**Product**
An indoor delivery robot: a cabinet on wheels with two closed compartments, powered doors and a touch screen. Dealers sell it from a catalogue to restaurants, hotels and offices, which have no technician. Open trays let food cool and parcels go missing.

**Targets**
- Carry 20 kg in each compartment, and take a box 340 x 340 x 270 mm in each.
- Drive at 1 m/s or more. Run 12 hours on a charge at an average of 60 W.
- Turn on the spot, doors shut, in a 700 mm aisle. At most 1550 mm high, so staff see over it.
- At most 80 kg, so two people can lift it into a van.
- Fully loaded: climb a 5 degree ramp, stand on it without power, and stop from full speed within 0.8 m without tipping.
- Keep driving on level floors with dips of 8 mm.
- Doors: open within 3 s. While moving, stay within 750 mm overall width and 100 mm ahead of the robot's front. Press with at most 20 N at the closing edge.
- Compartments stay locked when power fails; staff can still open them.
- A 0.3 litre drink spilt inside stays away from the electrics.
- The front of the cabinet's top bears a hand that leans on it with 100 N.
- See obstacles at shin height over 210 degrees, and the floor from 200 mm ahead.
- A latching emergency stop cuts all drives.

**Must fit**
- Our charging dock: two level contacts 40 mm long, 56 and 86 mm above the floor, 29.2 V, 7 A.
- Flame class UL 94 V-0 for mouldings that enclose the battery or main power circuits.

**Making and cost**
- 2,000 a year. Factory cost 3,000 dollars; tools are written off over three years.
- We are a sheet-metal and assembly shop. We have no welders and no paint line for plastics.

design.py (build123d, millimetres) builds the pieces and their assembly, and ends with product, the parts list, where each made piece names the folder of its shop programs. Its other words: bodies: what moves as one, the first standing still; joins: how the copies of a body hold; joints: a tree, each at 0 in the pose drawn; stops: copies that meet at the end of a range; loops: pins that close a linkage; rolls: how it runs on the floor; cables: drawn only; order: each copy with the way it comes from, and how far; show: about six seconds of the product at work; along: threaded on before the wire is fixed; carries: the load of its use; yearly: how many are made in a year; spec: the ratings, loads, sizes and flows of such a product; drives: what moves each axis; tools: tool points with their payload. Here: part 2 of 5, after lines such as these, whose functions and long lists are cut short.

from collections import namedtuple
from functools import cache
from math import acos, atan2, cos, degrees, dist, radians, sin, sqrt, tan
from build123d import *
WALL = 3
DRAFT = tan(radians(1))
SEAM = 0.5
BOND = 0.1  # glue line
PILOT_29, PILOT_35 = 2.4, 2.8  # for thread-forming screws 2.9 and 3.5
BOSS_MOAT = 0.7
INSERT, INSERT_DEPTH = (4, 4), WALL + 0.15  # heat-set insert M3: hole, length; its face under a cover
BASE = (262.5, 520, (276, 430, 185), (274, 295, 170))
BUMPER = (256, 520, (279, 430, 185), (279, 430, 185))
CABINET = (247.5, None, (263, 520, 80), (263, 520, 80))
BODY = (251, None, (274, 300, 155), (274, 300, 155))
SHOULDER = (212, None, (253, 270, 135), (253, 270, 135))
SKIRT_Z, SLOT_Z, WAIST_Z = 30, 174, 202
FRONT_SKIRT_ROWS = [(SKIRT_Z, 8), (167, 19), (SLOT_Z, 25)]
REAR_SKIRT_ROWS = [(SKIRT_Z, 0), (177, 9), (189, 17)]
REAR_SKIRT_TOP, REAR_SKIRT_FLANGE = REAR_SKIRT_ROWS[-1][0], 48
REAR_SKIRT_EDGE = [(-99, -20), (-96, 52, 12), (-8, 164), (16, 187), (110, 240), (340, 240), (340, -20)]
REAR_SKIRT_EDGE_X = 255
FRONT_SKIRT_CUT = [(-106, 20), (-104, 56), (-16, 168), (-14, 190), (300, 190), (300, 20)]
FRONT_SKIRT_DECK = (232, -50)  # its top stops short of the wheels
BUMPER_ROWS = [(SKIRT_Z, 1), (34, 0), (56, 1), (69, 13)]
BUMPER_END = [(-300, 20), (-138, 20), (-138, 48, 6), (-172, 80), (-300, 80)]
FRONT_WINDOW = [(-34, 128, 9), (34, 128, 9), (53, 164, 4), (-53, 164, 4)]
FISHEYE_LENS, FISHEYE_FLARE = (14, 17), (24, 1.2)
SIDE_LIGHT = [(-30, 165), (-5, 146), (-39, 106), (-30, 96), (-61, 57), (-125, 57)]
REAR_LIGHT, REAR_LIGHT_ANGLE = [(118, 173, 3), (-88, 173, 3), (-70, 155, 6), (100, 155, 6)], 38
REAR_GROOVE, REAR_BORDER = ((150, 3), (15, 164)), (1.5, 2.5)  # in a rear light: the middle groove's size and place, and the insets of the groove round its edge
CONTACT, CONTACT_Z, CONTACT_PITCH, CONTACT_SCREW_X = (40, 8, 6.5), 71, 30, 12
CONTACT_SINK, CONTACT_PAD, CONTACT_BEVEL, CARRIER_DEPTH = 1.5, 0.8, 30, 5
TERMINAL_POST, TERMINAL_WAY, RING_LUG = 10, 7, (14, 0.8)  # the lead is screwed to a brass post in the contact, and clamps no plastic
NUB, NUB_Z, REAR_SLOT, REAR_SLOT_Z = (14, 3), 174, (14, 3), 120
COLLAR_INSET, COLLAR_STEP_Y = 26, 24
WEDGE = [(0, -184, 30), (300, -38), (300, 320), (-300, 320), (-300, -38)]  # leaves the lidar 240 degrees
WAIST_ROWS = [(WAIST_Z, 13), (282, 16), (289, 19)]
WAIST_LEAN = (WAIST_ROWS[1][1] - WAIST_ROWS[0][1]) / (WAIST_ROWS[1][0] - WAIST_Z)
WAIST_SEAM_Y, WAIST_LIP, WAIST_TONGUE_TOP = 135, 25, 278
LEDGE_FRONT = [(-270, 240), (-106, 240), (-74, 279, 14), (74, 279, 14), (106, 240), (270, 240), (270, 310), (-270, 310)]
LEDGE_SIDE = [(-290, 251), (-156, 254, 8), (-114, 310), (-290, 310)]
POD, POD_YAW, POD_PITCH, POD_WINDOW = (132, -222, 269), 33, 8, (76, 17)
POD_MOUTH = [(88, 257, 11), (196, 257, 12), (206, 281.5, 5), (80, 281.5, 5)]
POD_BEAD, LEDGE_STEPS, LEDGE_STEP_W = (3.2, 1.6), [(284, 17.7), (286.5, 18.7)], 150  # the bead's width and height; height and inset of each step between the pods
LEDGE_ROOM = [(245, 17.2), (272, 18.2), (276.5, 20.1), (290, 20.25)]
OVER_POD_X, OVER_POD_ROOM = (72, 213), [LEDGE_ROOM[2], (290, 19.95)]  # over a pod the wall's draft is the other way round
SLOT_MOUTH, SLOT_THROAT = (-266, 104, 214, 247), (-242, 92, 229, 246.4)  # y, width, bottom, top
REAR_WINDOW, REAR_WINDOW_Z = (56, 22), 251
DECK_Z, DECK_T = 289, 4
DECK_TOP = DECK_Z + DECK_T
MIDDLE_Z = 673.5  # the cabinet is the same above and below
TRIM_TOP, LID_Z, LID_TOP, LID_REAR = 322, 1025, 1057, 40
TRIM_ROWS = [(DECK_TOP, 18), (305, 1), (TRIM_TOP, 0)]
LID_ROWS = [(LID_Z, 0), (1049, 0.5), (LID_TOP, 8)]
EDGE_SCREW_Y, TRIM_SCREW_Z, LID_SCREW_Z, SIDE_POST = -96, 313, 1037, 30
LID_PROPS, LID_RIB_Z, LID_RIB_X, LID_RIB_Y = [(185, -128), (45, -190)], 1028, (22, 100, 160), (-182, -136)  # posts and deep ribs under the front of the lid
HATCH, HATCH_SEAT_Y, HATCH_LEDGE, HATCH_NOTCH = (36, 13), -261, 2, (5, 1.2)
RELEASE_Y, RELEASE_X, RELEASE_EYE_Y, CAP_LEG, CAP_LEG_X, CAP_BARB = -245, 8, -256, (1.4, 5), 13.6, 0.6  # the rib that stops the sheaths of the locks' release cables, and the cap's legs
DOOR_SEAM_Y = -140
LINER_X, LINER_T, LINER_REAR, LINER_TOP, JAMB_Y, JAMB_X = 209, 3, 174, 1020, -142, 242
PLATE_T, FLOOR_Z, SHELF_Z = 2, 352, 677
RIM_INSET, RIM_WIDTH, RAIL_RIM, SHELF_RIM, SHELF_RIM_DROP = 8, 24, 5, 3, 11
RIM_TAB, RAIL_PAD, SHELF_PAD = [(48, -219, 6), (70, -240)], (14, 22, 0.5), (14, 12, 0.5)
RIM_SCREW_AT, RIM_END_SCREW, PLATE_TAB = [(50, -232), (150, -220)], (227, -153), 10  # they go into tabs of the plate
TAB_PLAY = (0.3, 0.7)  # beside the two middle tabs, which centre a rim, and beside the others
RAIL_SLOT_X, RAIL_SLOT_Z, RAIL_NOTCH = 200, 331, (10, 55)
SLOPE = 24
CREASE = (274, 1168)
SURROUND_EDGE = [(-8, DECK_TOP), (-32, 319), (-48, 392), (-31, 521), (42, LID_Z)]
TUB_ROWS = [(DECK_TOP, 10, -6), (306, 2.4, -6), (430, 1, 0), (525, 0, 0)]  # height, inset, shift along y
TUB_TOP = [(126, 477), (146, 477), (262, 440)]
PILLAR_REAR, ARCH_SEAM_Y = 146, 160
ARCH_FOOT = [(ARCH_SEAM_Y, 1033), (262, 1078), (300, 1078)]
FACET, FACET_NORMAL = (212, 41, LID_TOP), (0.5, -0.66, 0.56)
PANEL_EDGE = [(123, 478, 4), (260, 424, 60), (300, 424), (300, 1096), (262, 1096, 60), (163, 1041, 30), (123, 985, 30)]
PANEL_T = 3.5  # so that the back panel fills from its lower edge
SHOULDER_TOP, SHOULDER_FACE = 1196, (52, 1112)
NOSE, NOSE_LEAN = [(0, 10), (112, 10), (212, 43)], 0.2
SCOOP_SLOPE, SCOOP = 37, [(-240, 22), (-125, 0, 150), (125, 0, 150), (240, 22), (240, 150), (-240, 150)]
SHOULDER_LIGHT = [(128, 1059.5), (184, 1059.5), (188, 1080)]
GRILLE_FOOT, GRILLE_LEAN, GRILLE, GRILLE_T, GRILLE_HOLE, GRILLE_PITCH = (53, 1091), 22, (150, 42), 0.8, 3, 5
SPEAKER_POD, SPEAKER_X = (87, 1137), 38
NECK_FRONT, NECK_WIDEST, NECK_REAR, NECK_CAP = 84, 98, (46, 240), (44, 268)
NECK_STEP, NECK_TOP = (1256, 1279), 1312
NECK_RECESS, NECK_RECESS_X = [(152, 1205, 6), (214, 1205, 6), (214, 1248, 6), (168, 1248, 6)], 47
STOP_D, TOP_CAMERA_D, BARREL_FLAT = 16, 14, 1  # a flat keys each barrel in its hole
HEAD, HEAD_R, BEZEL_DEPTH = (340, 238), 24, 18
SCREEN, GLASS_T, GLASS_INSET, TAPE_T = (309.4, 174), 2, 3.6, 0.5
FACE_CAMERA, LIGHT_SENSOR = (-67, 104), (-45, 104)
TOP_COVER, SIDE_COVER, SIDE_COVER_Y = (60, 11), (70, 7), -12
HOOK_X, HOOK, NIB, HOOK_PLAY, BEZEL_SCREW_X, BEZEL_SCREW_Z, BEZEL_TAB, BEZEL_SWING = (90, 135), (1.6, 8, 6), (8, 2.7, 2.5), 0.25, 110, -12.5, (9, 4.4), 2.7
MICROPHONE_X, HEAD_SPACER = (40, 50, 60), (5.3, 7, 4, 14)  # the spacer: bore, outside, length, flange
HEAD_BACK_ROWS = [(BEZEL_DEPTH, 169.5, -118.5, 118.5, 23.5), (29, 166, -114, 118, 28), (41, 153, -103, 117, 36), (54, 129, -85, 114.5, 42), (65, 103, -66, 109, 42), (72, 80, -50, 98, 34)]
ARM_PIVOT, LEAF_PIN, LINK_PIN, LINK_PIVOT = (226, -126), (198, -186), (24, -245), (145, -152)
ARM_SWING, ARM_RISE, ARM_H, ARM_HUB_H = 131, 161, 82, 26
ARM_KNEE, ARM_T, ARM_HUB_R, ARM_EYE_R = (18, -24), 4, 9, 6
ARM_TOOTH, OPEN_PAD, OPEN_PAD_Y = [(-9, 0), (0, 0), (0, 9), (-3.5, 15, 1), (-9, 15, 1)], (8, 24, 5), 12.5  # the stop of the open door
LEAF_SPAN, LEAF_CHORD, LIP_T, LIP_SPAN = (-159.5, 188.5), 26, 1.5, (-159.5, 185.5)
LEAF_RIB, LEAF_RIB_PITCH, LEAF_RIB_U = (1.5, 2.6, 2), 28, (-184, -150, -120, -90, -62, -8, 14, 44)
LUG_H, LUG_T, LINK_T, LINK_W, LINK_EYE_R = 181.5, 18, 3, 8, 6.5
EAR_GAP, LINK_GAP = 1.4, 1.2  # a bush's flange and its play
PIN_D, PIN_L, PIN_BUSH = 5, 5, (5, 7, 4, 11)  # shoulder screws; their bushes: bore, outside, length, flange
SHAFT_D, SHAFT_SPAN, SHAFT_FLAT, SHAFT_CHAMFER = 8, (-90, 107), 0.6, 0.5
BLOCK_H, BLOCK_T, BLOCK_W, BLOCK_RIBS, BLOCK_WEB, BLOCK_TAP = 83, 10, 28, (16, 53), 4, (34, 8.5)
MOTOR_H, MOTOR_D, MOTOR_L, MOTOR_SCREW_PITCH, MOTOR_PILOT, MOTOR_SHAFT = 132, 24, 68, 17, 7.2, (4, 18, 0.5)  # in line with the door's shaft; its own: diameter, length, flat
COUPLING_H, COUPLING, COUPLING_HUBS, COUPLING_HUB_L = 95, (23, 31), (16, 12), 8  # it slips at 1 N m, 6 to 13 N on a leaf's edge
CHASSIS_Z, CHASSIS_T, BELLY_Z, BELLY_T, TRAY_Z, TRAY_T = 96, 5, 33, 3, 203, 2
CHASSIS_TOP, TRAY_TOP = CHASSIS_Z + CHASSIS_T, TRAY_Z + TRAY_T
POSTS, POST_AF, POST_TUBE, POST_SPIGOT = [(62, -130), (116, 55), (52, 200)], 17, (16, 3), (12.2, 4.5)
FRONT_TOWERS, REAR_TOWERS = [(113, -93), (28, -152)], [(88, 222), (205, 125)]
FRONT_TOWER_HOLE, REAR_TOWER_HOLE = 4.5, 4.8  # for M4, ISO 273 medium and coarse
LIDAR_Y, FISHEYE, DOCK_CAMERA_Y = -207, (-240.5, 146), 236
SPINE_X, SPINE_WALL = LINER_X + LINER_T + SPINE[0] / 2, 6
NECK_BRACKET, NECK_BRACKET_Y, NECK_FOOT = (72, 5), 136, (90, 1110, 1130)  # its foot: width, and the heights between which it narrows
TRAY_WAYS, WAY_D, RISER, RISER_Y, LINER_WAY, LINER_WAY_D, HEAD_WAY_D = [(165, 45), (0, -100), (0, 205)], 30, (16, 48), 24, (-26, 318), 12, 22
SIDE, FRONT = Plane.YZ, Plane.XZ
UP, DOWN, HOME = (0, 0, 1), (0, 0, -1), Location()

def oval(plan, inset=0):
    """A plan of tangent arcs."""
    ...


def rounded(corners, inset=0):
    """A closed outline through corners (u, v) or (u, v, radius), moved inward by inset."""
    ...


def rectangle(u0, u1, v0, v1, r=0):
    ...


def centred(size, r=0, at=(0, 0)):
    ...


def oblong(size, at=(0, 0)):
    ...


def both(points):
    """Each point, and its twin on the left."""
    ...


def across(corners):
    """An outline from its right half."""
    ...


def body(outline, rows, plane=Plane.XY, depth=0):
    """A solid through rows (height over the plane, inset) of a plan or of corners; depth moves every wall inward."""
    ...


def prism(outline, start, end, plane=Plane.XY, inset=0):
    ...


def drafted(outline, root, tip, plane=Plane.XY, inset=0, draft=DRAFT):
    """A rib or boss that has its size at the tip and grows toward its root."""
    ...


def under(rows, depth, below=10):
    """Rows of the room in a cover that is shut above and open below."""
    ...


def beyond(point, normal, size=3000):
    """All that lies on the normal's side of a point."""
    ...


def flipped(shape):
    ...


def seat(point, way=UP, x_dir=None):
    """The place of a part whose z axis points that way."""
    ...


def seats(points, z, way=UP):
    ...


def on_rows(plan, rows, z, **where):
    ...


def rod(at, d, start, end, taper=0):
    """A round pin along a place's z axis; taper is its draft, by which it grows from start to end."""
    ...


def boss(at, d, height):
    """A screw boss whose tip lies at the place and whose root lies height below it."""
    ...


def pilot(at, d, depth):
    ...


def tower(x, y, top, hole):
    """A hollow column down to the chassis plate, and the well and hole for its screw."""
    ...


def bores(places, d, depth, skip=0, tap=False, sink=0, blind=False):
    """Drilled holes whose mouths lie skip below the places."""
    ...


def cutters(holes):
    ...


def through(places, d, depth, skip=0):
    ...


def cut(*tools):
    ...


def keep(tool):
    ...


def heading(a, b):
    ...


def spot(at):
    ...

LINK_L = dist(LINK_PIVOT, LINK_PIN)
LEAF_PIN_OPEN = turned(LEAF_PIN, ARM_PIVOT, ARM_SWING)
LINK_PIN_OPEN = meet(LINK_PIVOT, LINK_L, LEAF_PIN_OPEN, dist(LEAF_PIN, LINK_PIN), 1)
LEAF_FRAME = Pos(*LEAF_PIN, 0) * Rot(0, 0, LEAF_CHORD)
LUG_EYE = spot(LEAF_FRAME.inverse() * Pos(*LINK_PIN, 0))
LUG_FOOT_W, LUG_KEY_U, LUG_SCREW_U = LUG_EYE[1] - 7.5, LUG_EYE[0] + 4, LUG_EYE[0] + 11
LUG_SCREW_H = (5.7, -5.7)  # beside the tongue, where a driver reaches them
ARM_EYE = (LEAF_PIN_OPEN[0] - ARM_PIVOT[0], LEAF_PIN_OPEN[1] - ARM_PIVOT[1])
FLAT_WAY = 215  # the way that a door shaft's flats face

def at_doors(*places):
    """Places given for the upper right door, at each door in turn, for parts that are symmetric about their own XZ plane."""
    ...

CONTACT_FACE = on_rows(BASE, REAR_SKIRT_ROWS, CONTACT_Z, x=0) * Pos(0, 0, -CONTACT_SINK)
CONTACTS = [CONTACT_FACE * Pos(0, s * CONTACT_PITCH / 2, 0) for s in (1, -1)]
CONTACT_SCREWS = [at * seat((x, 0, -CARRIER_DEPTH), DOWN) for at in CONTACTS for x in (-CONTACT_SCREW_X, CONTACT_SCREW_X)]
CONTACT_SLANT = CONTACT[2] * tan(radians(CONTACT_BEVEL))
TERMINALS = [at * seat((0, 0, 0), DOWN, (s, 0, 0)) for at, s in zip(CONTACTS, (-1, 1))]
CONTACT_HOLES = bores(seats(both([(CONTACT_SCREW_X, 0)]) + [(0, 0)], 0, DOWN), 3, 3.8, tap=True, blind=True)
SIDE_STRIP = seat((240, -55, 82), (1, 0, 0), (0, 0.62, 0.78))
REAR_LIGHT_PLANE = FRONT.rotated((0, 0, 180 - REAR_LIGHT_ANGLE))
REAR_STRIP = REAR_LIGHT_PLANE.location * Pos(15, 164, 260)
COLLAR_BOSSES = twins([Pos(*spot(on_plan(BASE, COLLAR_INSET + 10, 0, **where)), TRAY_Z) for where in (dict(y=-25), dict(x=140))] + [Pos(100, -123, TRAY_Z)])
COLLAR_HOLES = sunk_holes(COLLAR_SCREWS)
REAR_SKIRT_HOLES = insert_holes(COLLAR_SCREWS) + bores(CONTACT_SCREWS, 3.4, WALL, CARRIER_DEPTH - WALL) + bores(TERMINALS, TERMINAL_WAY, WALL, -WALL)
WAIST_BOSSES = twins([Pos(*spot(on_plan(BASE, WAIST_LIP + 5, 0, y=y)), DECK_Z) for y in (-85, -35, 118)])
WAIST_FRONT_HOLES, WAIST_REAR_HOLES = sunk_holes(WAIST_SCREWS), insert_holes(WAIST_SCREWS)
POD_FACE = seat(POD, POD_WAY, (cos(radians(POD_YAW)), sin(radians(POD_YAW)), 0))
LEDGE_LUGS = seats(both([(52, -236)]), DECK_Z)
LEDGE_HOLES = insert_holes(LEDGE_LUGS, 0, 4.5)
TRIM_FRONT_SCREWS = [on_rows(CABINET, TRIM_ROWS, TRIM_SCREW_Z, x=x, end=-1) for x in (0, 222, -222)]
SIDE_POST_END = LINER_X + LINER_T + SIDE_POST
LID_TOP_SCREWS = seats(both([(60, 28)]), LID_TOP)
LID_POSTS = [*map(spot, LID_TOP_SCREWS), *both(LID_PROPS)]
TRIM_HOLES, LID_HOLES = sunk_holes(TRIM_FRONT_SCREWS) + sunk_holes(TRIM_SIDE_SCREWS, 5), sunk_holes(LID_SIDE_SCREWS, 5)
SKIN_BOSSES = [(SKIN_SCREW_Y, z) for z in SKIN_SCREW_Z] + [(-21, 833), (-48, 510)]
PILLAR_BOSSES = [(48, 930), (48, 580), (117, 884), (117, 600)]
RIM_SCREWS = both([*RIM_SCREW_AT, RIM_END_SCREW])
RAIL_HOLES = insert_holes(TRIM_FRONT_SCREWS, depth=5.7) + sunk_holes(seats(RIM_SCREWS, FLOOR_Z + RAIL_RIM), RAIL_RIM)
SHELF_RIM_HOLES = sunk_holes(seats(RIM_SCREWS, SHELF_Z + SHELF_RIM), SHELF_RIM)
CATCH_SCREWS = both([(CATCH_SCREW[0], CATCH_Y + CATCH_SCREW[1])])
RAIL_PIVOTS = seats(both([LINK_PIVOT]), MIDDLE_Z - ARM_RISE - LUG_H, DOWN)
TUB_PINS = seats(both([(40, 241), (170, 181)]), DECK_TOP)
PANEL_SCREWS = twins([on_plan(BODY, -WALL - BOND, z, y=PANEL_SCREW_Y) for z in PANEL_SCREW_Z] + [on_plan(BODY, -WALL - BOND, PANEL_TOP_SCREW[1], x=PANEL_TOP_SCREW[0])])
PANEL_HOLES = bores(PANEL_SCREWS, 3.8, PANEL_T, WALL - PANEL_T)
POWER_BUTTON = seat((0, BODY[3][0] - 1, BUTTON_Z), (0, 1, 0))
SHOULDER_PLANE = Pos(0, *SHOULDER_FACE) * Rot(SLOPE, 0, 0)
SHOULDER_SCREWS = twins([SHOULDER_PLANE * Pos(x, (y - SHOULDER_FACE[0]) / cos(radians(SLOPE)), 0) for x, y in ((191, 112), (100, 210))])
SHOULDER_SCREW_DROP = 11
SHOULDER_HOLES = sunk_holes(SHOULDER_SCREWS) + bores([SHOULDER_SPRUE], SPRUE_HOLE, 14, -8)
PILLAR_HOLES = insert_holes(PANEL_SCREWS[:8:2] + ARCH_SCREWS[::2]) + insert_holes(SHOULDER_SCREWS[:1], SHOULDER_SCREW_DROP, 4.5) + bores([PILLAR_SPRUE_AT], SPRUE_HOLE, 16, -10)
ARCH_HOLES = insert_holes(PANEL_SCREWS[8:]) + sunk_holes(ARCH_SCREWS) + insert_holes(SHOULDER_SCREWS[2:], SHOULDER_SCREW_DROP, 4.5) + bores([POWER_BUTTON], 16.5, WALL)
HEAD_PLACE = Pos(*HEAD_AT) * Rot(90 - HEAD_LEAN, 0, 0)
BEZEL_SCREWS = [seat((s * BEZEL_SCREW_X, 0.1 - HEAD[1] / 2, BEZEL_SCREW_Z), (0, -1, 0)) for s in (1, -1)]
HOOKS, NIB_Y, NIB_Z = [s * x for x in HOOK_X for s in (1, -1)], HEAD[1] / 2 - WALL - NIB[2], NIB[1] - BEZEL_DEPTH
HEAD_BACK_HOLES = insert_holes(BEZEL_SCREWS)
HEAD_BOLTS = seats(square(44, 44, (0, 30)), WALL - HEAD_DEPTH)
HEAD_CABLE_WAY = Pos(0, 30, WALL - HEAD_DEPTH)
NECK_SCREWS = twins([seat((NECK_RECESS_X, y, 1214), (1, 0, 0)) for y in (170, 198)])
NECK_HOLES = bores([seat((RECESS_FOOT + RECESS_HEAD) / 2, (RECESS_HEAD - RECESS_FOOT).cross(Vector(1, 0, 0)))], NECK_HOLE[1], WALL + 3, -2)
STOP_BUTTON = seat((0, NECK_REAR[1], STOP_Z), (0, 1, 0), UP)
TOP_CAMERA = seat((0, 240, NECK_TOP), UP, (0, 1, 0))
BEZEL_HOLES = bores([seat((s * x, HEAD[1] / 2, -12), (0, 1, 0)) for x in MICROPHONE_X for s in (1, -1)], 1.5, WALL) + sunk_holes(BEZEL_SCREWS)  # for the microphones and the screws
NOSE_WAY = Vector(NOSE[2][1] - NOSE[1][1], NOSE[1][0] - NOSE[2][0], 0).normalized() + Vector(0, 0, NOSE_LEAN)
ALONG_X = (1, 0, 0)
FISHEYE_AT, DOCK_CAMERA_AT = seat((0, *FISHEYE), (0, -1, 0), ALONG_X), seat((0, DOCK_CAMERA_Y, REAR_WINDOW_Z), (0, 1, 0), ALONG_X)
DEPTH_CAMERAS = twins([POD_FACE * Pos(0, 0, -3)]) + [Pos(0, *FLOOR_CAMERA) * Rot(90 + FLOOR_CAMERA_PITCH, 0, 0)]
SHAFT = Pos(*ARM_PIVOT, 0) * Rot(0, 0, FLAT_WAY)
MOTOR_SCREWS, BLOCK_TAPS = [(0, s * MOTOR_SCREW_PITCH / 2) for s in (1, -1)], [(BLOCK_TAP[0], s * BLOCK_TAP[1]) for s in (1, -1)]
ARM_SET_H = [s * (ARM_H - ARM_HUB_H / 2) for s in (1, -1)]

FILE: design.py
COUPLING_AT, COUPLING_FLATS = SHAFT * Pos(0, 0, COUPLING_H), (SHAFT_D / 2 - SHAFT_FLAT, MOTOR_SHAFT[0] / 2 - MOTOR_SHAFT[2])
LINK = Pos(*LINK_PIVOT, LUG_H + LINK_GAP + LINK_T / 2) * Rot(0, 0, heading(LINK_PIVOT, LINK_PIN_OPEN))
LEAF_PINS = [seat((*LEAF_PIN_OPEN, s * ARM_H), (0, 0, s)) for s in (1, -1)]
LINK_PINS = [Pos(*point, LUG_H) for point in (LINK_PIVOT, LINK_PIN_OPEN)]
ARM_HOLES = (bores([Rot(0, 0, FLAT_WAY) * seat((ARM_HUB_R, 0, h), ALONG_X) for h in ARM_SET_H], 4, ARM_HUB_R - SHAFT_D / 2 + 0.6, tap=True)
             + bores([seat((*ARM_EYE, s * ARM_H), (0, 0, s)) for s in (1, -1)], 4, 9, tap=True))
BLOCK_HOLES = bores([seat((x, s * BLOCK_W / 2, BLOCK_T / 2), (0, s, 0)) for x in BLOCK_RIBS for s in (1, -1)], 3, 8, tap=True, blind=True) + bores(seats(BLOCK_TAPS, BLOCK_T), 3, BLOCK_WEB, tap=True)
LINK_HOLES = bores(seats([(0, 0), (LINK_L, 0)], LINK_T / 2), PIN_BUSH[1], LINK_T)
EAR_HOLES = bores([seat((0, 0, s * (ARM_H + EAR_GAP + PLATE_T)), (0, 0, s)) for s in (1, -1)], PIN_BUSH[1], PLATE_T)
LUG_HOLES = bores([Pos(*LUG_EYE, LUG_T / 2)], 4, LUG_T, tap=True) + bores([seat((LUG_SCREW_U, LUG_FOOT_W + 5, h), (0, 1, 0)) for h in LUG_SCREW_H], 3.2, 5)
OPEN_PADS = at_doors(seat((LINER_X + LINER_T, ARM_PIVOT[1] + OPEN_PAD_Y, ARM_SET_H[0]), (-1, 0, 0), UP))
UPPER_POST, LOWER_POST, BELLY_POST = DECK_Z - TRAY_TOP, TRAY_Z - CHASSIS_TOP, CHASSIS_Z - BELLY_Z - BELLY_T
POST_HOLES = bores([Pos(0, 0, UPPER_POST), seat((0, 0, 0), DOWN)], 8, 24, tap=True, blind=True)


# ---------------------------------------------------------------- base covers

def front_skirt_body(depth=0):
    return body(BASE, under(FRONT_SKIRT_ROWS, depth) if depth else FRONT_SKIRT_ROWS)


def front_window(inset=0):
    return prism(FRONT_WINDOW, 200, 300, FRONT, inset)

def make_front_skirt():
    with BuildPart() as skirt:
        add(front_skirt_body())
        cut(front_skirt_body(WALL), prism(FRONT_SKIRT_CUT, -300, 300, SIDE))
        cut(prism(rectangle(-FRONT_SKIRT_DECK[0], FRONT_SKIRT_DECK[0], FRONT_SKIRT_DECK[1], 50, 6), SLOT_Z - WALL - 1, SLOT_Z + 1))
        cut(front_window(), (front_window(-13) - front_window(-5) - front_skirt_body(1.2)) & beyond((0, 0, FRONT_SKIRT_ROWS[1][0] - 1), DOWN))
        towers = [tower(x, y, SLOT_Z, FRONT_TOWER_HOLE) for x, y in both(FRONT_TOWERS)]
        add([column for column, _ in towers])
        cut(*(well for _, well in towers), through(seats(both(POSTS[:1]), SLOT_Z), 22, WALL), through(seats([TRAY_WAYS[1]], SLOT_Z), 22, WALL))
    return skirt.part


def fisheye_flare():
    """A shallow dish round the lens, which looks out through the pane."""
    d, depth = FISHEYE_FLARE
    return rod(on_rows(BASE, FRONT_SKIRT_ROWS, FISHEYE[1], x=0, end=-1), FISHEYE_LENS[0] - 1, -depth, 2, (d - FISHEYE_LENS[0] + 1) / (2 * depth))


def make_front_pane():
    with BuildPart() as pane:
        add(front_window(BOND))
        keep(front_skirt_body())
        cut(front_skirt_body(WALL), rod(FISHEYE_AT, FISHEYE_LENS[0] + 0.4, 0, 30), fisheye_flare())
    return pane.part


def bumper_body(depth=0):
    rows = BUMPER_ROWS[1:]
    return body(BUMPER, [(SKIRT_Z + depth, 1 + depth), *under(rows, depth, 0)[1:]] if depth else BUMPER_ROWS) & prism(BUMPER_END, -300, 300, SIDE, depth)


def make_bumper():
    with BuildPart() as bumper:
        add(bumper_body())
        cut(bumper_body(4), front_skirt_body(-BOND))
    return bumper.part


def rear_skirt_body(depth=0):
    """The rear skirt's shape: its plan, bevelled at 45 degrees along the slanted front edges."""
    rows = [(s * x, x - REAR_SKIRT_EDGE_X + depth * 1.4) for s, x in ((-1, 270), (-1, 232), (1, 232), (1, 270))]
    return body(BASE, under(REAR_SKIRT_ROWS, depth) if depth else REAR_SKIRT_ROWS) & body(REAR_SKIRT_EDGE, rows, SIDE)


def front_skirt_room(gap=2 * SEAM):
    return body(BASE, [(20, 7.2), FRONT_SKIRT_ROWS[1], (220, 19.5)], depth=-gap) & beyond((0, -12, 0), (0, -1, 0))


@cache
def rear_skirt_shell():
    collar_room = prism(BASE, 20, 220, inset=COLLAR_INSET - 1.5) & beyond((0, COLLAR_STEP_Y + 3, 0), (0, -1, 0))
    return rear_skirt_body() - rear_skirt_body(WALL) - front_skirt_room() - beyond((0, FRONT_SKIRT_CUT[1][0] + SEAM, 50), (0, -1, DRAFT)) - collar_room - drafted(BASE, 200, 182, inset=REAR_SKIRT_FLANGE)


def side_light(inset=0):
    return prism(SIDE_LIGHT, 220, 280, SIDE, inset)


def rear_light(inset=0):
    """The window of a rear light, whose inner end is cut straight back."""
    outline = lambda w: [(u + (w - 240) * tan(radians(REAR_LIGHT_ANGLE + 2)) * (u > 0), z, r) for u, z, r in REAR_LIGHT]
    return Solid.make_loft([REAR_LIGHT_PLANE.offset(w).location * rounded(outline(w), inset + (255 - w) * DRAFT) for w in (220, 290)], ruled=True)


def make_rear_skirt(drilled=True):
    with BuildPart() as skirt:
        add(rear_skirt_shell())
        cut(side_light(), flipped(side_light()), rear_light(), flipped(rear_light()))
        for at in CONTACTS:
            add(body(oblong((CONTACT[0] + 4, CONTACT[1] + 4)), [(-4, -6), (0, 0)], Plane(at).offset(CONTACT_SINK + CONTACT_PAD)) - rear_skirt_body(1))
            cut(body(centred(CONTACT[:2]), [(0, -0.15), (4, -0.55)], Plane(at)))
        add(body(oblong(NUB, (0, NUB_Z)), [(-262, -4), (-272, 0)], FRONT) - rear_skirt_body(1))
        cut(drafted(oblong(REAR_SLOT, (0, REAR_SLOT_Z)), -280, -260, FRONT))
        towers = [tower(x, y, REAR_SKIRT_TOP, REAR_TOWER_HOLE) for x, y in both(REAR_TOWERS)]
        add([rod(Pos(x, y, REAR_SKIRT_TOP), 24, 0, -WALL) for x, y in both(REAR_TOWERS)] + [column for column, _ in towers])
        cut(*(well for _, well in towers))
        band = body(BASE, [(REAR_SKIRT_TOP - 1, COLLAR_INSET + WALL + BOND), (WAIST_Z, COLLAR_INSET + WALL + 0.3)]) - drafted(BASE, 210, 185, inset=COLLAR_INSET + WALL + 4.4)
        add(band & drafted(rectangle(-300, 300, 38, 80), 185, 210))  # tabs for the collar
        if drilled:
            cut(cutters(REAR_SKIRT_HOLES))
    return skirt.part


def make_side_lens(side=1):
    with BuildPart() as lens:
        add(rear_skirt_shell())
        keep(side_light(BOND))
        add([rod(SIDE_STRIP * Pos(u, 0, 0), 3.5, 0, 20, DRAFT) & rear_skirt_body(1) for u in (-14, 14)])  # posts for the light strip
        if side < 0:
            mirror(about=Plane.YZ, mode=Mode.REPLACE)
    return lens.part


def make_rear_lens(side=1):
    with BuildPart() as lens:
        add(rear_skirt_shell())
        keep(rear_light(BOND))
        cut(prism(oblong(*REAR_GROOVE), 220, 320, REAR_LIGHT_PLANE) - rear_skirt_body(0.8))
        cut(rear_light(REAR_BORDER[0]) - rear_light(REAR_BORDER[1]) - rear_skirt_body(0.5))
        add([rod(REAR_STRIP * Pos(u, 0, 0), 3.5, 0, 30, DRAFT) & rear_skirt_body(1.5) for u in (-25, 25)])  # posts for the light strip
        if side < 0:
            mirror(about=Plane.YZ, mode=Mode.REPLACE)
    return lens.part


def make_contact():
    with BuildPart() as contact:
        add(prism(rectangle(-CONTACT[1] / 2, CONTACT[1] / 2, 0, CONTACT[2], 1.5), -CONTACT[0] / 2, CONTACT[0] / 2, SIDE))
        cut([beyond((s * CONTACT[0] / 2, 0, 0), (s * CONTACT[2], 0, CONTACT_SLANT), 60) for s in (1, -1)])
        cut(cutters(CONTACT_HOLES))
    return contact.part


def make_contact_carrier():
    with BuildPart() as carrier:
        add(drafted(centred((CONTACT[0], CONTACT_PITCH + 14), 4), 0, -CARRIER_DEPTH, Plane(CONTACT_FACE)))
        keep(rear_skirt_body(WALL))
        add(drafted(centred((CONTACT[0] - 6, 2)), 1 - CARRIER_DEPTH, -CARRIER_DEPTH - 4, Plane(CONTACT_FACE)))  # barrier between the poles
        cut(through(CONTACT_SCREWS, 3.4, CARRIER_DEPTH), through(TERMINALS, TERMINAL_WAY, CARRIER_DEPTH, -CARRIER_DEPTH))
    return carrier.part


def collar_body(depth=0):
    rows = [(SLOT_Z + 0.3 - 5 * bool(depth), -0.5), (TRAY_Z + 5 * bool(depth), 0)]
    return body(BASE, rows, depth=COLLAR_INSET + depth) & body(WEDGE, rows, depth=depth)


def make_collar(drilled=True):
    with BuildPart() as collar:
        add(collar_body())
        cut(collar_body(WALL), prism([(COLLAR_STEP_Y - 1, 160), (COLLAR_STEP_Y, REAR_SKIRT_TOP + 0.2), (300, REAR_SKIRT_TOP + 0.2), (300, 160)], -300, 300, SIDE))
        for at in COLLAR_BOSSES:
            add(rod(at, 20, 0, -WALL, -DRAFT) & collar_body(1))
            add(rod(at, 7, -1, -9.5, -DRAFT))
        cut([pilot(at, PILOT_35, 8.5) for at in COLLAR_BOSSES])
        if drilled:
            cut(cutters(COLLAR_HOLES))
    return collar.part


def waist_body(depth=0):
    return body(BASE, under(WAIST_ROWS, depth) if depth else WAIST_ROWS)


@cache
def waist_shell():
    return waist_body() - waist_body(WALL) - prism(BASE, DECK_Z - 5, DECK_Z + 1, inset=WAIST_LIP)


def ledge_region(inset=0):
    return prism(LEDGE_FRONT, 0, 300, FRONT, inset) & prism(LEDGE_SIDE, -300, 300, SIDE, inset)


def slot_scoop(depth=0):
    wires = [FRONT.offset(-y).location * rounded(centred((width, top - bottom), 8, (0, (top + bottom) / 2)), depth) for y, width, bottom, top in (SLOT_MOUTH, SLOT_THROAT)]
    return Solid.make_loft(wires, ruled=True)


def waist_bosses(places):
    """Bosses that hang from tabs on the waist's lip, under the deck."""
    return [rod(at, 22, 0, -WALL) & prism(BASE, DECK_Z - 5, DECK_Z + 1, inset=WAIST_LIP - 4) for at in places] + [rod(at, 7.5, -1, -12, -DRAFT) for at in places]


def waist_seam(way, gap=SEAM / 2):
    """All that lies behind (way 1) or ahead of (-1) one of the waist's halves."""
    return beyond((0, WAIST_SEAM_Y - way * gap, 245), (0, way, -way * DRAFT))


def waist_band(depth, top):
    return body(BASE, [(z, WAIST_ROWS[0][1] + (z - WAIST_Z) * WAIST_LEAN) for z in (TRAY_TOP + 1, top)], depth=depth)


def make_waist_front(drilled=True):
    with BuildPart() as waist:
        add(waist_shell())
        cut(waist_seam(1), ledge_region(), slot_scoop())
        add(waist_bosses(WAIST_BOSSES))
        cut([pilot(at, PILOT_35, 11) for at in WAIST_BOSSES])
        if drilled:
            cut(cutters(WAIST_FRONT_HOLES))
    return waist.part


def rear_window(inset=0):
    return prism(oblong(REAR_WINDOW, (0, REAR_WINDOW_Z)), -300, -200, FRONT, inset)


def make_waist_rear(drilled=True):
    """The hatch of the electronics: with its four screws out, it springs off to the rear."""
    with BuildPart() as waist:
        add(waist_shell())
        tongues = prism([(114, TRAY_TOP + 1), (138, TRAY_TOP + 1), (140, DECK_Z), (116, DECK_Z)], -300, 300, SIDE)
        add((waist_body(1.5) - waist_band(WALL + 4, DECK_Z)) & tongues)
        cut(waist_seam(-1) - (waist_band(WALL + BOND, WAIST_TONGUE_TOP) & prism(rectangle(-300, 300, 100, 200), 190, 300)), rear_window())
        if drilled:
            cut(cutters(WAIST_REAR_HOLES))
    return waist.part


def make_rear_pane():
    with BuildPart() as pane:
        add(rear_window(BOND))
        keep(waist_body())
        cut(waist_body(WALL))
    return pane.part


def behind_hood(gap=SEAM):
    return DEPTH_CAMERAS[2] * beyond((0, 0, gap), DOWN)


def make_slot_hood():
    with BuildPart() as hood:
        add(slot_scoop(BOND))
        keep(waist_body())
        cut(slot_scoop(2), behind_hood())
    return hood.part


def pod(depth=0):
    """The scoop in which a depth camera looks out."""
    return body(POD_MOUTH, [(262, -1), (150, 5)], FRONT, -depth) - beyond((POD_FACE * Pos(0, 0, -depth)).position, -Plane(POD_FACE).z_dir)


def ledge_body(depth=0):
    return waist_body(depth) - pod(depth) - flipped(pod(depth))


def over_pod():
    return prism(rectangle(*OVER_POD_X, -300, 0), OVER_POD_ROOM[0][0] + 0.1, 400) - beyond((POD_FACE * Pos(0, 0, -2.46)).position, -Plane(POD_FACE).z_dir)


def pod_window():
    return Solid.extrude(Pos(0, -POD_BEAD[1], 0) * POD_FACE * Pos(0, 0, 1) * Face(rounded(oblong(POD_WINDOW))), (0, 7 + POD_BEAD[1], 0))


def pod_bead():
    return Solid.extrude(Pos(0, 1, 0) * POD_FACE * Face(rounded(oblong(POD_WINDOW), -POD_BEAD[0])), (0, -1 - POD_BEAD[1], 0))


def make_ledge(drilled=True):
    with BuildPart() as ledge:
        add(ledge_body())
        cut(body(BASE, LEDGE_ROOM) - pod(2.5) - flipped(pod(2.5)))
        eased = (body(BASE, OVER_POD_ROOM) & over_pod()) - pod(2.5)
        cut(eased, flipped(eased))
        keep(ledge_region(SEAM))
        add([pod_bead(), flipped(pod_bead())])
        cut(pod_window(), flipped(pod_window()))
        for z, inset in LEDGE_STEPS:
            cut(prism(centred((LEDGE_STEP_W, 100), at=(0, -250)), z, DECK_Z + 1) - prism(BASE, z - 1, DECK_Z + 2, inset=inset))
        add([drafted(rectangle(x - 8, x + 8, y - 30, y + 7, 3), DECK_Z, DECK_Z - 4.4) & prism(BASE, 280, 300, inset=19.5) for x, y in map(spot, LEDGE_LUGS)])
        if drilled:
            cut(cutters(LEDGE_HOLES))
    return ledge.part


# ---------------------------------------------------------------- cabinet covers

def surround_region(*rest):
    """What lies behind the surround's front edge, closed by further corners."""
    return [(y, z, 40) if 0 < k < 3 else (y, z) for k, (y, z) in enumerate(SURROUND_EDGE)] + list(rest)


def behind_edge(inset=0):
    return prism(surround_region((42, 1300), (320, 1300), (320, 270), (12, 270)), -300, 300, SIDE, inset)


def trim_body(depth=0):
    (z0, i0), (z1, i1), (z2, i2) = TRIM_ROWS
    return body(CABINET, [(z0 + depth, i0 + depth * 0.4), (z1 + depth * 0.4, i1 + depth), (z2 + 5, i2 + depth - 0.3)] if depth else TRIM_ROWS)


def side_pads(root, tip):
    """Pads inside the trim or the lid, which rest on the side posts."""
    return [drafted(rectangle(s * (SIDE_POST_END + 0.15), s * (SIDE_POST_END + 6), EDGE_SCREW_Y - 6, EDGE_SCREW_Y + 6), root, tip) for s in (1, -1)]


def make_trim(drilled=True):
    with BuildPart() as trim:
        add(trim_body())
        cut(trim_body(WALL), behind_edge(-SEAM), prism(rectangle(-LINER_X - 14, LINER_X + 14, JAMB_Y - 8, 100, 8), DECK_Z, DECK_TOP + WALL + 1))
        cut(prism(BASE, DECK_Z, DECK_TOP + WALL + 1, inset=38))
        add([pad & trim_body(1.5) for pad in side_pads(DECK_TOP + 6, TRIM_SCREW_Z + 6)])
        if drilled:
            cut(cutters(TRIM_HOLES))
    return trim.part


def lid_body(depth=0):
    return body(CABINET, under(LID_ROWS, depth) if depth else LID_ROWS) - beyond((0, LID_REAR - depth, LID_Z), (0, 1, DRAFT))


def hatch_room(inset=0, rear=HATCH_SEAT_Y, front=280):
    return drafted(oblong(HATCH, (0, LID_SCREW_Z)), front, -rear, FRONT, inset)


def make_release_cap():
    """Prised out and pulled 7 mm, it draws the bolts of both locks by the two cables that hook into its legs. Its barbs slope both ways."""
    tip, crest, barb = RELEASE_Y + 4, RELEASE_Y + 1.75, CAP_LEG[0] / 2 + CAP_BARB + 0.15
    with BuildPart() as cap:
        add(prism(oblong(HATCH, (0, LID_SCREW_Z)), -HATCH_SEAT_Y, 280, FRONT, 0.3) & lid_body())
        cut(prism(centred(HATCH_NOTCH, at=(0, LID_SCREW_Z - (HATCH[1] - HATCH_NOTCH[1]) / 2 + 0.2)), 240, 280, FRONT))
        for s in (1, -1):
            add(drafted(centred(CAP_LEG, at=(s * CAP_LEG_X, LID_SCREW_Z)), 0.5 - HATCH_SEAT_Y, -tip, FRONT, draft=DRAFT * 0.6))
            add(prism([(s * CAP_LEG_X, crest - barb), (s * (CAP_LEG_X + barb), crest), (s * CAP_LEG_X, tip)], LID_SCREW_Z - 1.5, LID_SCREW_Z + 1.5))
        cut(rod(seat((0, RELEASE_EYE_Y, LID_SCREW_Z), ALONG_X), 1.6, -20, 20))
    return cap.part


def make_lid(drilled=True):
    with BuildPart() as lid:
        add(lid_body())
        cut(lid_body(WALL), hatch_room(), hatch_room(HATCH_LEDGE, RELEASE_Y + 2))
        ribs = [centred((1.5, 300), at=(x, -110)) for x in (-160, -100, 100, 160)] + [centred((500, 1.5), at=(0, y)) for y in (-85, -30)]
        add([drafted(rib, LID_TOP - 1, LID_TOP - 10) & lid_body(1.5) for rib in ribs])
        ribs = [centred((1.4, 220), at=(s * x, -170)) for x in LID_RIB_X for s in (1, -1)] + [centred((length, 1.4), at=(0, y)) for y, length in zip(LID_RIB_Y, (500, 2 * LINER_X))]
        ribs.append(centred((2 * LID_RIB_X[0], 1.8), at=(0, RELEASE_Y)))
        add([drafted(rib, LID_TOP - 1, LID_RIB_Z, draft=DRAFT / 1.7) & lid_body(1.5) for rib in ribs])
        for s in (1, -1):  # for the cap's legs and the cables' wires
            cut(prism(centred((CAP_LEG[0] + 1.3, CAP_LEG[1] + 0.6), at=(s * (CAP_LEG_X - 0.5), LID_SCREW_Z)), -RELEASE_Y - 2, -RELEASE_Y + 2, FRONT), rod(seat((s * RELEASE_X, RELEASE_Y, LID_SCREW_Z), (0, 1, 0)), 2, -2, 2))
        add([rod(at, 12, -1, -5, -DRAFT) for at in seats(LID_POSTS, LID_TOP)])
        add([pad & lid_body(1.5) for pad in side_pads(LID_TOP, LID_SCREW_Z - 6)])
        cut(through(LID_TOP_SCREWS, 4.5, 5))
        if drilled:
            cut(cutters(LID_HOLES))
    return lid.part


def wall_bosses(places):
    """The places of the bosses that reach from the liner out to a side cover."""
    return [seat((LINER_X + LINER_T, y, z), (-1, 0, 0)) for y, z in places]


def wall_boss(at):
    return rod(at, INSERT[0] + 3, 0, -45, DRAFT * 0.55)


def wall_boss_cores(at, room):
    """Against sink, a boss is cored into the cover's wall, and a moat thins the wall round its root. room(depth): all that lies deeper than that under the cover's face."""
    moat = (rod(at, 12, -20, -45) - wall_boss(at)) & room(WALL - BOSS_MOAT)
    return [pilot(at, INSERT[0], 45) & room(WALL - BOSS_MOAT), moat]


def make_side_skin(side=1):
    """Covers two door drives and two lamps. Its screws are inside the compartments; with the doors shut it then comes straight off."""
    outer, inner = CABINET[0], CABINET[0] - WALL
    with BuildPart() as skin:
        add(prism(rectangle(DOOR_SEAM_Y + SEAM, 60, TRIM_TOP + SEAM, LID_Z - SEAM), inner, outer, SIDE))
        cut(behind_edge(-SEAM))
        room = lambda depth: beyond((outer - depth, 0, MIDDLE_Z), (-1, 0, 0))
        add([wall_boss(at) & room(1.5) for at in wall_bosses(SKIN_BOSSES)])
        cut(*(wall_boss_cores(at, room) for at in wall_bosses(SKIN_BOSSES)))
        if side < 0:
            mirror(about=Plane.YZ, mode=Mode.REPLACE)
    return skin.part


def rim_body(top, bottom, rise, depth=0):
    """A curved rail: a raised rim, wider in its middle, in front of a ledge that lies under the plate whose top is at top."""
    outer = body(CABINET, [(bottom - 5 * bool(depth), RIM_INSET - 0.3 + depth), (top + rise - depth, RIM_INSET + 0.3 + depth)])
    tab = drafted(across(RIM_TAB), top - 10, top + 21, inset=depth)
    return outer - (drafted(CABINET, top + 20, top - PLATE_T - depth, inset=RIM_INSET + RIM_WIDTH - depth) - tab)


def tab_slots(top):
    """Through a rim's rear wall, for the tabs of the plate whose top is at top. The rim slides on from the front."""
    halves, (x, y) = [PLATE_TAB / 2 + play for play in TAB_PLAY], RIM_END_SCREW
    outlines = [rectangle(u - half, u + half, v - half, v + 16) for at, half in zip(RIM_SCREW_AT, halves) for u, v in both([at])]
    outlines += [rectangle(s * (LINER_X + 2), s * (x + halves[1]), y - halves[1], JAMB_Y + 5) for s in (1, -1)]
    return [drafted(outline, top - 8, top) for outline in outlines]


def rail_notches():
    return [drafted(rectangle(s * RAIL_NOTCH[0], s * RAIL_NOTCH[1], -280, -247), 300, FLOOR_Z - 1) for s in (1, -1)]


def make_rail(drilled=True):
    with BuildPart() as rail:
        add(rim_body(FLOOR_Z, TRIM_TOP + SEAM, RAIL_RIM))
        cut(rim_body(FLOOR_Z, TRIM_TOP + SEAM, RAIL_RIM, WALL), beyond((0, JAMB_Y - SEAM, FLOOR_Z), (0, 1, -DRAFT)), rail_notches())
        cut([drafted(rectangle(s * (RAIL_NOTCH[1] - 4), s * RAIL_SLOT_X, -300, -150), 300, RAIL_SLOT_Z) for s in (1, -1)])
        for at in TRIM_FRONT_SCREWS:  # tabs for the trim's screws
            plane = Plane(at.position, x_dir=Plane(at).x_dir)
            add(drafted(rectangle(-5, 5, 3.6, 8.7) if plane.y_dir.Y > 0 else rectangle(-5, 5, -8.7, -3.6), 10.4, -5, plane))
        add([boss(at, 7, WALL) for at in seats(RIM_SCREWS, FLOOR_Z, DOWN)] + [boss(at, 10, FLOOR_Z - 3 - at.position.Z) for at in RAIL_PIVOTS])
        cut(tab_slots(FLOOR_Z))
        cut([rod(at, 5, 1, -6.2) for at in RAIL_PIVOTS], [pilot(at, 4.8, 16.5) for at in RAIL_PIVOTS])
        cut(through(seats(CATCH_SCREWS, FLOOR_Z - PLATE_T), 3.4, WALL), through(seats(both(LID_PROPS[1:]), FLOOR_Z - PLATE_T), 10, WALL))
        if drilled:
            cut(cutters(RAIL_HOLES))
    return rail.part


def make_shelf_rim(drilled=True):
    with BuildPart() as rim:
        add(rim_body(SHELF_Z, SHELF_Z - SHELF_RIM_DROP, SHELF_RIM))
        cut(rim_body(SHELF_Z, SHELF_Z - SHELF_RIM_DROP, SHELF_RIM, WALL), beyond((0, JAMB_Y - SEAM, SHELF_Z), (0, 1, DRAFT)))
        cut(prism(CABINET, SHELF_Z - 6, SHELF_Z, inset=58))
        cut(tab_slots(SHELF_Z))
        if drilled:
            cut(cutters(SHELF_RIM_HOLES))
    return rim.part


# ---------------------------------------------------------------- rear surround

def tub_body(depth=0):
    rows = [(z + depth * (k == 0) + depth * 0.3 * (k == 1) + 5 * bool(depth) * (k == 3), inset + depth * (0.6 if k == 0 else 1), shift) for k, (z, inset, shift) in enumerate(TUB_ROWS)]
    return Solid.make_loft([Pos(0, shift, z) * oval(BODY, inset) for z, inset, shift in rows], ruled=True)

def tub_region(inset=0):
    return prism(surround_region()[:4] + TUB_TOP + [(400, TUB_TOP[-1][1]), (400, 270), (12, 270)], -400, 400, SIDE, inset)


def make_tub():
    """It slides from the rear under the heads of four pins, and the back panel holds it there."""
    with BuildPart() as tub:
        add(tub_body())
        cut(tub_body(WALL), prism(BODY, DECK_Z, DECK_TOP + 5, inset=42))
        keep(tub_region())
        cut([prism(rectangle(-x, x, -60, y, 4), DECK_Z, DECK_TOP + 4) for x, y in ((SPINE_X + 12, 109), (LINER_X + 5, 143))])  # room for liners and spine
        add([rod(at, 12, PIN_L - 0.2, 1, 1) for at in TUB_PINS])  # slotted pads with a ramp
        cut([drafted(oblong((PIN_D + 0.4, 40), (x, y - 17.3)), DECK_TOP + PIN_L, DECK_TOP - 1) for x, y in map(spot, TUB_PINS)])
    return tub.part


def sloped(wire, y, z):
    """A plan laid onto the slope that passes through y, z."""
    rise = tan(radians(SLOPE))
    return wire.transform_geometry(Matrix([[1, 0, 0, 0], [0, 1, 0, 0], [0, rise, 1, z - rise * y]]))


@cache
def surround_body(depth=0):
    """Upright sides, a bevel up to the shoulder, and a facet at each front corner."""
    rows = [(BODY, -5, -800), (BODY, -5, -5), (SHOULDER, 5, 39)]
    bevel = Solid.make_loft([sloped(oval(plan, inset + depth), CREASE[0], CREASE[1] + rise - 0.4 * depth) for plan, inset, rise in rows], ruled=True)
    facet = beyond(Vector(FACET) - Vector(FACET_NORMAL) * depth, FACET_NORMAL)
    return (prism(BODY, 450 - depth, 1300, inset=depth) & bevel & beyond((0, -60 - depth, 0), (0, 1, 0))) - facet - flipped(facet)


def shoulder_wall(depth=0):
    return body(SHOULDER, [(1000, -1), (1240, 2)], depth=depth)


@cache
def surround_shell():
    return surround_body() - surround_body(WALL) - shoulder_wall(-SEAM)


def pillar_region():
    (y0, z0), (y1, z1) = SURROUND_EDGE[3:]
    return prism([(y0, z0 + SEAM), (TUB_TOP[0][0], TUB_TOP[0][1] + SEAM), (PILLAR_REAR, TUB_TOP[1][1] + SEAM), (PILLAR_REAR, 990),
                  (ARCH_SEAM_Y - SEAM, ARCH_FOOT[0][1] - 8), (ARCH_SEAM_Y - SEAM, 1250), (y1, 1250), (y1, z1)], 150, 300, SIDE)


def shoulder_lug(at, way):
    """A flat lug under one of the shoulder's screws, reaching out to the surround."""
    plane = Plane((at * Pos(0, 0, -SHOULDER_SCREW_DROP - 2.2)).position, x_dir=Plane(at).z_dir.cross(Vector(way)), z_dir=way)
    return drafted(centred((14, 4.2)), 45, -7, plane, draft=DRAFT / 1.7)


def make_pillar(side=1, drilled=True):
    with BuildPart() as pillar:
        add(surround_shell())
        keep(pillar_region())
        band = lambda depth: prism(BODY, 400, 1200, inset=depth)
        add((band(WALL - 1) - band(WALL + 4)) & drafted(rectangle(ARCH_SEAM_Y - 5, 180, 1052, 1110), 260, 190, SIDE))  # tongue for the arch
        cut(beyond((0, ARCH_SEAM_Y - SEAM, 1080), (0, 1, 0)) - band(WALL + BOND))
        add([rod(at, 14, -WALL - 1, -2 * WALL - 2, -0.5) for at in PANEL_SCREWS[:8:2]])
        add([wall_boss(at) & band(1.5) for at in wall_bosses(PILLAR_BOSSES)])
        add(shoulder_lug(SHOULDER_SCREWS[0], (1, 0, 0)) & surround_body(1.5))
        cut(*(wall_boss_cores(at, band) for at in wall_bosses(PILLAR_BOSSES)))
        if drilled:
            cut(cutters(PILLAR_HOLES))
        if side < 0:
            mirror(about=Plane.YZ, mode=Mode.REPLACE)
    return pillar.part


UPHILL = (0, cos(radians(SLOPE)), sin(radians(SLOPE)))


def make_arch(drilled=True):
    with BuildPart() as arch:
        add(surround_shell())
        keep(prism(ARCH_FOOT + [(300, 1250), (ARCH_SEAM_Y, 1250)], -300, 300, SIDE))
        add([rod(at, 14, -WALL - 1, -2 * WALL - 2, -0.8) for at in PANEL_SCREWS[8:]])
        add([shoulder_lug(at, UPHILL) & surround_body(1.5) for at in SHOULDER_SCREWS[2:]])
        cut(rod(POWER_BUTTON, 24, 0, 2, 2.5))
        if drilled:
            cut(cutters(ARCH_HOLES))
    return arch.part


def make_back_panel(drilled=True):
    with BuildPart() as panel:
        add(prism(BODY, 400, 1200, inset=-BOND - PANEL_T))
        cut(prism(BODY, 390, 1210, inset=-BOND))
        keep(prism(PANEL_EDGE, -300, 300, SIDE))
        if drilled:
            cut(cutters(PANEL_HOLES))
    return panel.part


# ---------------------------------------------------------------- shoulder, neck and head

def nose_wall(depth=0):
    """The shoulder's front: a middle face and a slanted one on each side, all leaning back."""
    middle, slanted = (beyond(Vector(*NOSE[1], LID_TOP) - way.normalized() * depth, way) for way in (Vector(0, -1, NOSE_LEAN), NOSE_WAY))
    return prism(centred((520, 640)), LID_TOP - 40, 1240) - [middle, slanted, flipped(slanted)]


def speaker_pod(depth=0):
    top = SPEAKER_POD[1] - depth
    lean = lambda z: GRILLE_FOOT[0] + (z - GRILLE_FOOT[1]) * tan(radians(GRILLE_LEAN))
    return Solid.make_loft([Pos(0, 0, z) * rounded(rectangle(-SPEAKER_POD[0] + i, SPEAKER_POD[0] - i, lean(z), 135, 11), depth) for z, i in ((1075, -1), (top, 3))], ruled=True)


@cache
def shoulder_body(depth=0):
    """A sloping deck with a flat top at the rear, a scoop in front, and the speakers' pod."""
    scoop = Plane((0, NOSE[0][1], LID_TOP + 2), x_dir=(1, 0, 0), z_dir=(0, -cos(radians(SCOOP_SLOPE)), -sin(radians(SCOOP_SLOPE))))
    deck = shoulder_wall(depth) & nose_wall(depth)
    deck -= [beyond((SHOULDER_PLANE * Pos(0, 0, -depth)).position, Plane(SHOULDER_PLANE).z_dir), beyond((0, 0, SHOULDER_TOP - depth), UP), prism(SCOOP, -250, 100, scoop, -depth)]
    corner = beyond(Vector(FACET) + Vector(FACET_NORMAL) * (9 - depth), FACET_NORMAL) & beyond((170, 0, 0), (1, 0, 0))
    return deck - corner - flipped(corner) + speaker_pod(depth)


def shoulder_foot():
    """What lies under the shoulder's lower edge."""
    y, z = SHOULDER_FACE[0], SHOULDER_FACE[1] - 16
    return prism([(-50, 900), (-50, LID_TOP + 0.2), (46, LID_TOP + 0.2), (100, z + 48 * tan(radians(SLOPE))), (300, z + (300 - y) * tan(radians(SLOPE))), (300, 900)], -300, 300, SIDE)


def shoulder_light(inset=0):
    return prism([(x, z, 1) for x, z in SHOULDER_LIGHT], -60, 0, FRONT, inset)


def speaker_slots():
    return [drafted(centred((4, 9), at=(s * SPEAKER_X + k * 7, 63)), 1080, SPEAKER_POD[1] - WALL - 1) for s in (1, -1) for k in (-1.5, -0.5, 0.5, 1.5)]


def shoulder_rib(side):
    return Solid.make_loft([Pos(side * 3.2, 0, z) * rounded(rectangle(-half, half, -4, rear)) for z, half, rear in ((-SHOULDER_SCREW_DROP, 0.9, 4), (-1, 1.1, 9.2))], ruled=True)


def make_shoulder(drilled=True):
    with BuildPart() as shoulder:
        add(shoulder_body())
        cut(shoulder_body(WALL), shoulder_foot(), shoulder_light(), flipped(shoulder_light()), speaker_slots())
        cut(drafted(rectangle(-44, 44, 118, 212, 8), 1210, 1100))  # for the neck bracket and cables
        for at, way in zip(SHOULDER_SCREWS, ((1, 0, 0), (-1, 0, 0), UPHILL, UPHILL)):  # notches for the surround's lugs
            plane = Plane((at * Pos(0, 0, -SHOULDER_SCREW_DROP + 0.5)).position, x_dir=Plane(at).z_dir.cross(Vector(way)), z_dir=way)
            cut(prism([(-9, 0), (9, 0), (24, -30), (-24, -30)], 0, 50, plane))
        for at in SHOULDER_SCREWS:  # a rib on each side of the screw
            add([SHOULDER_PLANE * Pos(*spot(SHOULDER_PLANE.inverse() * at), 0) * shoulder_rib(s) for s in (1, -1)])
        if drilled:
            cut(cutters(SHOULDER_HOLES))
    return shoulder.part


def make_shoulder_lens(side=1):
    with BuildPart() as lens:
        add(shoulder_light(BOND))
        keep(nose_wall())
        cut(nose_wall(WALL))
        cut([prism(centred((1, 40), at=(x, 1070)), -60, 0, FRONT) - nose_wall(0.5) for x in range(146, 184, 5)])
        if side < 0:
            mirror(about=Plane.YZ, mode=Mode.REPLACE)
    return lens.part


def grille_holes():
    """Staggered rows of holes, which grow smaller toward both ends."""
    spots = [((k + row % 2 / 2) * GRILLE_PITCH, row * GRILLE_PITCH * 0.85) for row in range(-4, 5) for k in range(-14, 15)]
    return [(x, y, GRILLE_HOLE if abs(x) + abs(y) * 0.6 < 56 else GRILLE_HOLE / 2) for x, y in spots if abs(x) <= 68]


def make_grille():
    with BuildPart() as grille:
        with BuildSketch():
            add(Face(rounded(centred(GRILLE)), [Wire.make_circle(d / 2, Plane((x, y, 0))) for x, y, d in grille_holes()]))
        extrude(amount=GRILLE_T)
    return grille.part


@cache
def head_back_body(depth=0):
    rows = [(d - depth * k / 5 - 2 * bool(depth) * (k == 0), *rest, depth * (1, 1, 0.8, 0.5, 0.4, 0.3)[k]) for k, (d, *rest) in enumerate(HEAD_BACK_ROWS)]
    rows = [(d - depth * (0, 0.1, 0.4, 0.4, 0.15, 0)[k], *rest) for k, (d, *rest) in enumerate(rows)]
    return Solid.make_loft([Pos(0, 0, -d) * rounded([(x - inset * x / abs(x), y, r - inset) for x, y, _ in rectangle(-half, half, bottom + inset, top - depth, 1)]) for d, half, bottom, top, r, inset in rows])


def hook_notch(x, width):
    """Where a nib of the bezel lies behind a hook."""
    return prism(rectangle(x - width / 2, x + width / 2, NIB_Y - 0.3, HEAD[1]), -BEZEL_DEPTH, NIB_Z + HOOK_PLAY)


def make_head_back(drilled=True):
    inner = HEAD[1] / 2 - WALL
    with BuildPart() as back:
        add(head_back_body())
        cut(head_back_body(WALL))
        ribs = [drafted(rectangle(x - HOOK[0] / 2, x + HOOK[0] / 2, inner - HOOK[1], inner - 0.3), -60, HOOK[2] - BEZEL_DEPTH, draft=DRAFT * 0.55) for x in HOOKS]
        ribs += [drafted(centred(BEZEL_TAB, at=(x, BEZEL_TAB[1] / 2 + 0.1 - inner)), -45, BEZEL_SCREW_Z + BEZEL_TAB[0] / 2, draft=DRAFT * 0.55) for x, _ in map(spot, BEZEL_SCREWS)]
        add([part for rib in ribs for part in (rib & head_back_body(1.5), rib & beyond((0, 0, -BEZEL_DEPTH - 1), UP))])
        cut([hook_notch(x, 2 * HOOK[0]) for x in HOOKS])
        cut(through(HEAD_BOLTS, HEAD_SPACER[1] + 0.1, WALL), through([HEAD_CABLE_WAY], HEAD_WAY_D, WALL))
        if drilled:
            cut(cutters(HEAD_BACK_HOLES))
    return back.part


def nib_window(x):
    """Under the glass, so that the mould reaches a nib's front."""
    return drafted(rectangle(x - NIB[0] / 2 - 0.3, x + NIB[0] / 2 + 0.3, NIB_Y - 0.3, NIB_Y + NIB[2] + 0.25), 0, NIB_Z, draft=DRAFT * 0.6)


def bezel_ports():
    return [prism(oblong((12, 4), (46, -9)), HEAD[0] / 2 - 1, 180, SIDE), rod(seat((HEAD[0] / 2 - 1, 68, -9), (1, 0, 0)), 3, 0, 5)]


def bezel_seams():
    """The outlines of the covers in the top and in the left side."""
    z, seams = -BEZEL_DEPTH / 2, []
    for outline, plane, face in ((oblong(TOP_COVER, (0, z)), FRONT, -HEAD[1] / 2), (oblong(SIDE_COVER, (SIDE_COVER_Y, z)), SIDE, -HEAD[0] / 2)):
        seams.append(prism(outline, face - 1, face + 0.7, plane) - prism(outline, face - 2, face + 2, plane, 0.8))
    return seams


def make_bezel(drilled=True):
    outline = centred(HEAD, HEAD_R)
    with BuildPart() as bezel:
        add(body(outline, [(-BEZEL_DEPTH, 0), (-1.5, 0.3), (0, 1.5)]))
        cut(prism(outline, -GLASS_T - TAPE_T, 1, inset=GLASS_INSET - 1.1), drafted(outline, -BEZEL_DEPTH - 1, -GLASS_T - 3, inset=WALL), bezel_ports(), bezel_seams())
        cut(prism(centred((SCREEN[0] + 9, SCREEN[1] + 13), 2), -6, 0), rod(Pos(*FACE_CAMERA, 0), 9, -6, 0))
        add([prism(rectangle(x - NIB[0] / 2, x + NIB[0] / 2, NIB_Y, HEAD[1] / 2 - 1), -BEZEL_DEPTH, NIB_Z) for x in HOOKS])
        cut([nib_window(x) for x in HOOKS])
        if drilled:
            cut(cutters(BEZEL_HOLES))
    return bezel.part


@cache
def neck_body(depth=0):
    """The right half of the neck, and a little of the left."""
    plan = lambda half, rear: [(-20, NECK_FRONT - 0.4), (NECK_WIDEST + 3, NECK_FRONT + 2, 12), (66, 175, 150), (half, rear - 1.2, 12), (-20, rear + 0.5)]
    rows = [(1100, NECK_REAR, 0), (NECK_STEP[0] + depth * 0.4, NECK_REAR, 0), (NECK_STEP[1] + depth * 0.4, NECK_CAP, 0), (NECK_TOP + 10, NECK_CAP, 0)]
    neck = Solid.make_loft([Pos(0, 0, z - 10 * bool(depth) * (k == 0)) * rounded(plan(*end), depth) for k, (z, end, _) in enumerate(rows)], ruled=True)
    return neck - beyond((0, 0, NECK_TOP - depth), (DRAFT, 0, 1)) - body(NECK_RECESS, [(NECK_RECESS_X - depth, 1.5), (110, -3)], SIDE, -depth)


def keyed_hole(at, d):
    return rod(at, d + 0.2, 2, -6) - at * beyond((d / 2 - BARREL_FLAT + 0.1, 0, 0), ALONG_X, 40)


def make_neck(side=1, drilled=True):
    with BuildPart() as neck:
        add(neck_body())
        cut(neck_body(WALL), beyond((BOND / 2, 0, 0), (-1, 0, 0)))
        eased = lambda about, *angles: Pos(about) * Rot(*angles) * Pos(about).inverse()  # the seams open toward the middle, for draft
        head = HEAD_PLACE * eased((100, 80, 0), 0, -0.7, 0.7) * Pos(0, 0, -SEAM)
        cut(eased((100, 0, 1150), 0, 0.7, 0) * Pos(0, 0, 0.3) * shoulder_body(-0.3), head * head_back_body(), head * prism(centred(HEAD), -BEZEL_DEPTH - 0.5, 80))
        add([rod(at, 10, -1, NECK_BRACKET[0] / 2 + NECK_BRACKET[1] - NECK_RECESS_X, -DRAFT) for at in NECK_SCREWS[::2]])
        cut(through(NECK_SCREWS[::2], 4.5, 8), keyed_hole(STOP_BUTTON, STOP_D), keyed_hole(TOP_CAMERA, TOP_CAMERA_D))
        if drilled:
            cut(cutters(NECK_HOLES))
        if side < 0:
            mirror(about=Plane.YZ, mode=Mode.REPLACE)
    return neck.part


# ---------------------------------------------------------------- door leaves

def leaf_body(depth=0, past=0):
    """The cabinet's front, in the frame of a leaf: origin at its pin, x along its chord."""
    return LEAF_FRAME.inverse() * prism(CABINET, LEAF_SPAN[0] - past, LEAF_SPAN[1] + past, inset=depth)


def leaf_region(inset=0):
    return LEAF_FRAME.inverse() * prism(rectangle(LIP_T + 0.3, 300, -300, DOOR_SEAM_Y - SEAM), LEAF_SPAN[0] + inset, LEAF_SPAN[1] - inset, inset=inset)


def leaf_ribs(face, thick, rows, columns, span):
    """A grid of low ribs on a face that lies so deep under the leaf's outside: rows at so many pitches, and columns over a span of heights."""
    rib = lambda u0, u1, h0, h1: prism(rectangle(u0 - thick / 2, u1 + thick / 2, h0 - thick / 2, h1 + thick / 2), -60, 60, FRONT)
    level = [rib(LEAF_RIB_U[0], LEAF_RIB_U[-1], k * LEAF_RIB_PITCH, k * LEAF_RIB_PITCH) for k in rows]
    bands = [leaf_body(face - 1) - leaf_body(face + height, 1) for height in LEAF_RIB[1:]]
    return [bands[0] & plate for plate in level] + [bands[1] & rib(u, u, *span) for u in columns]
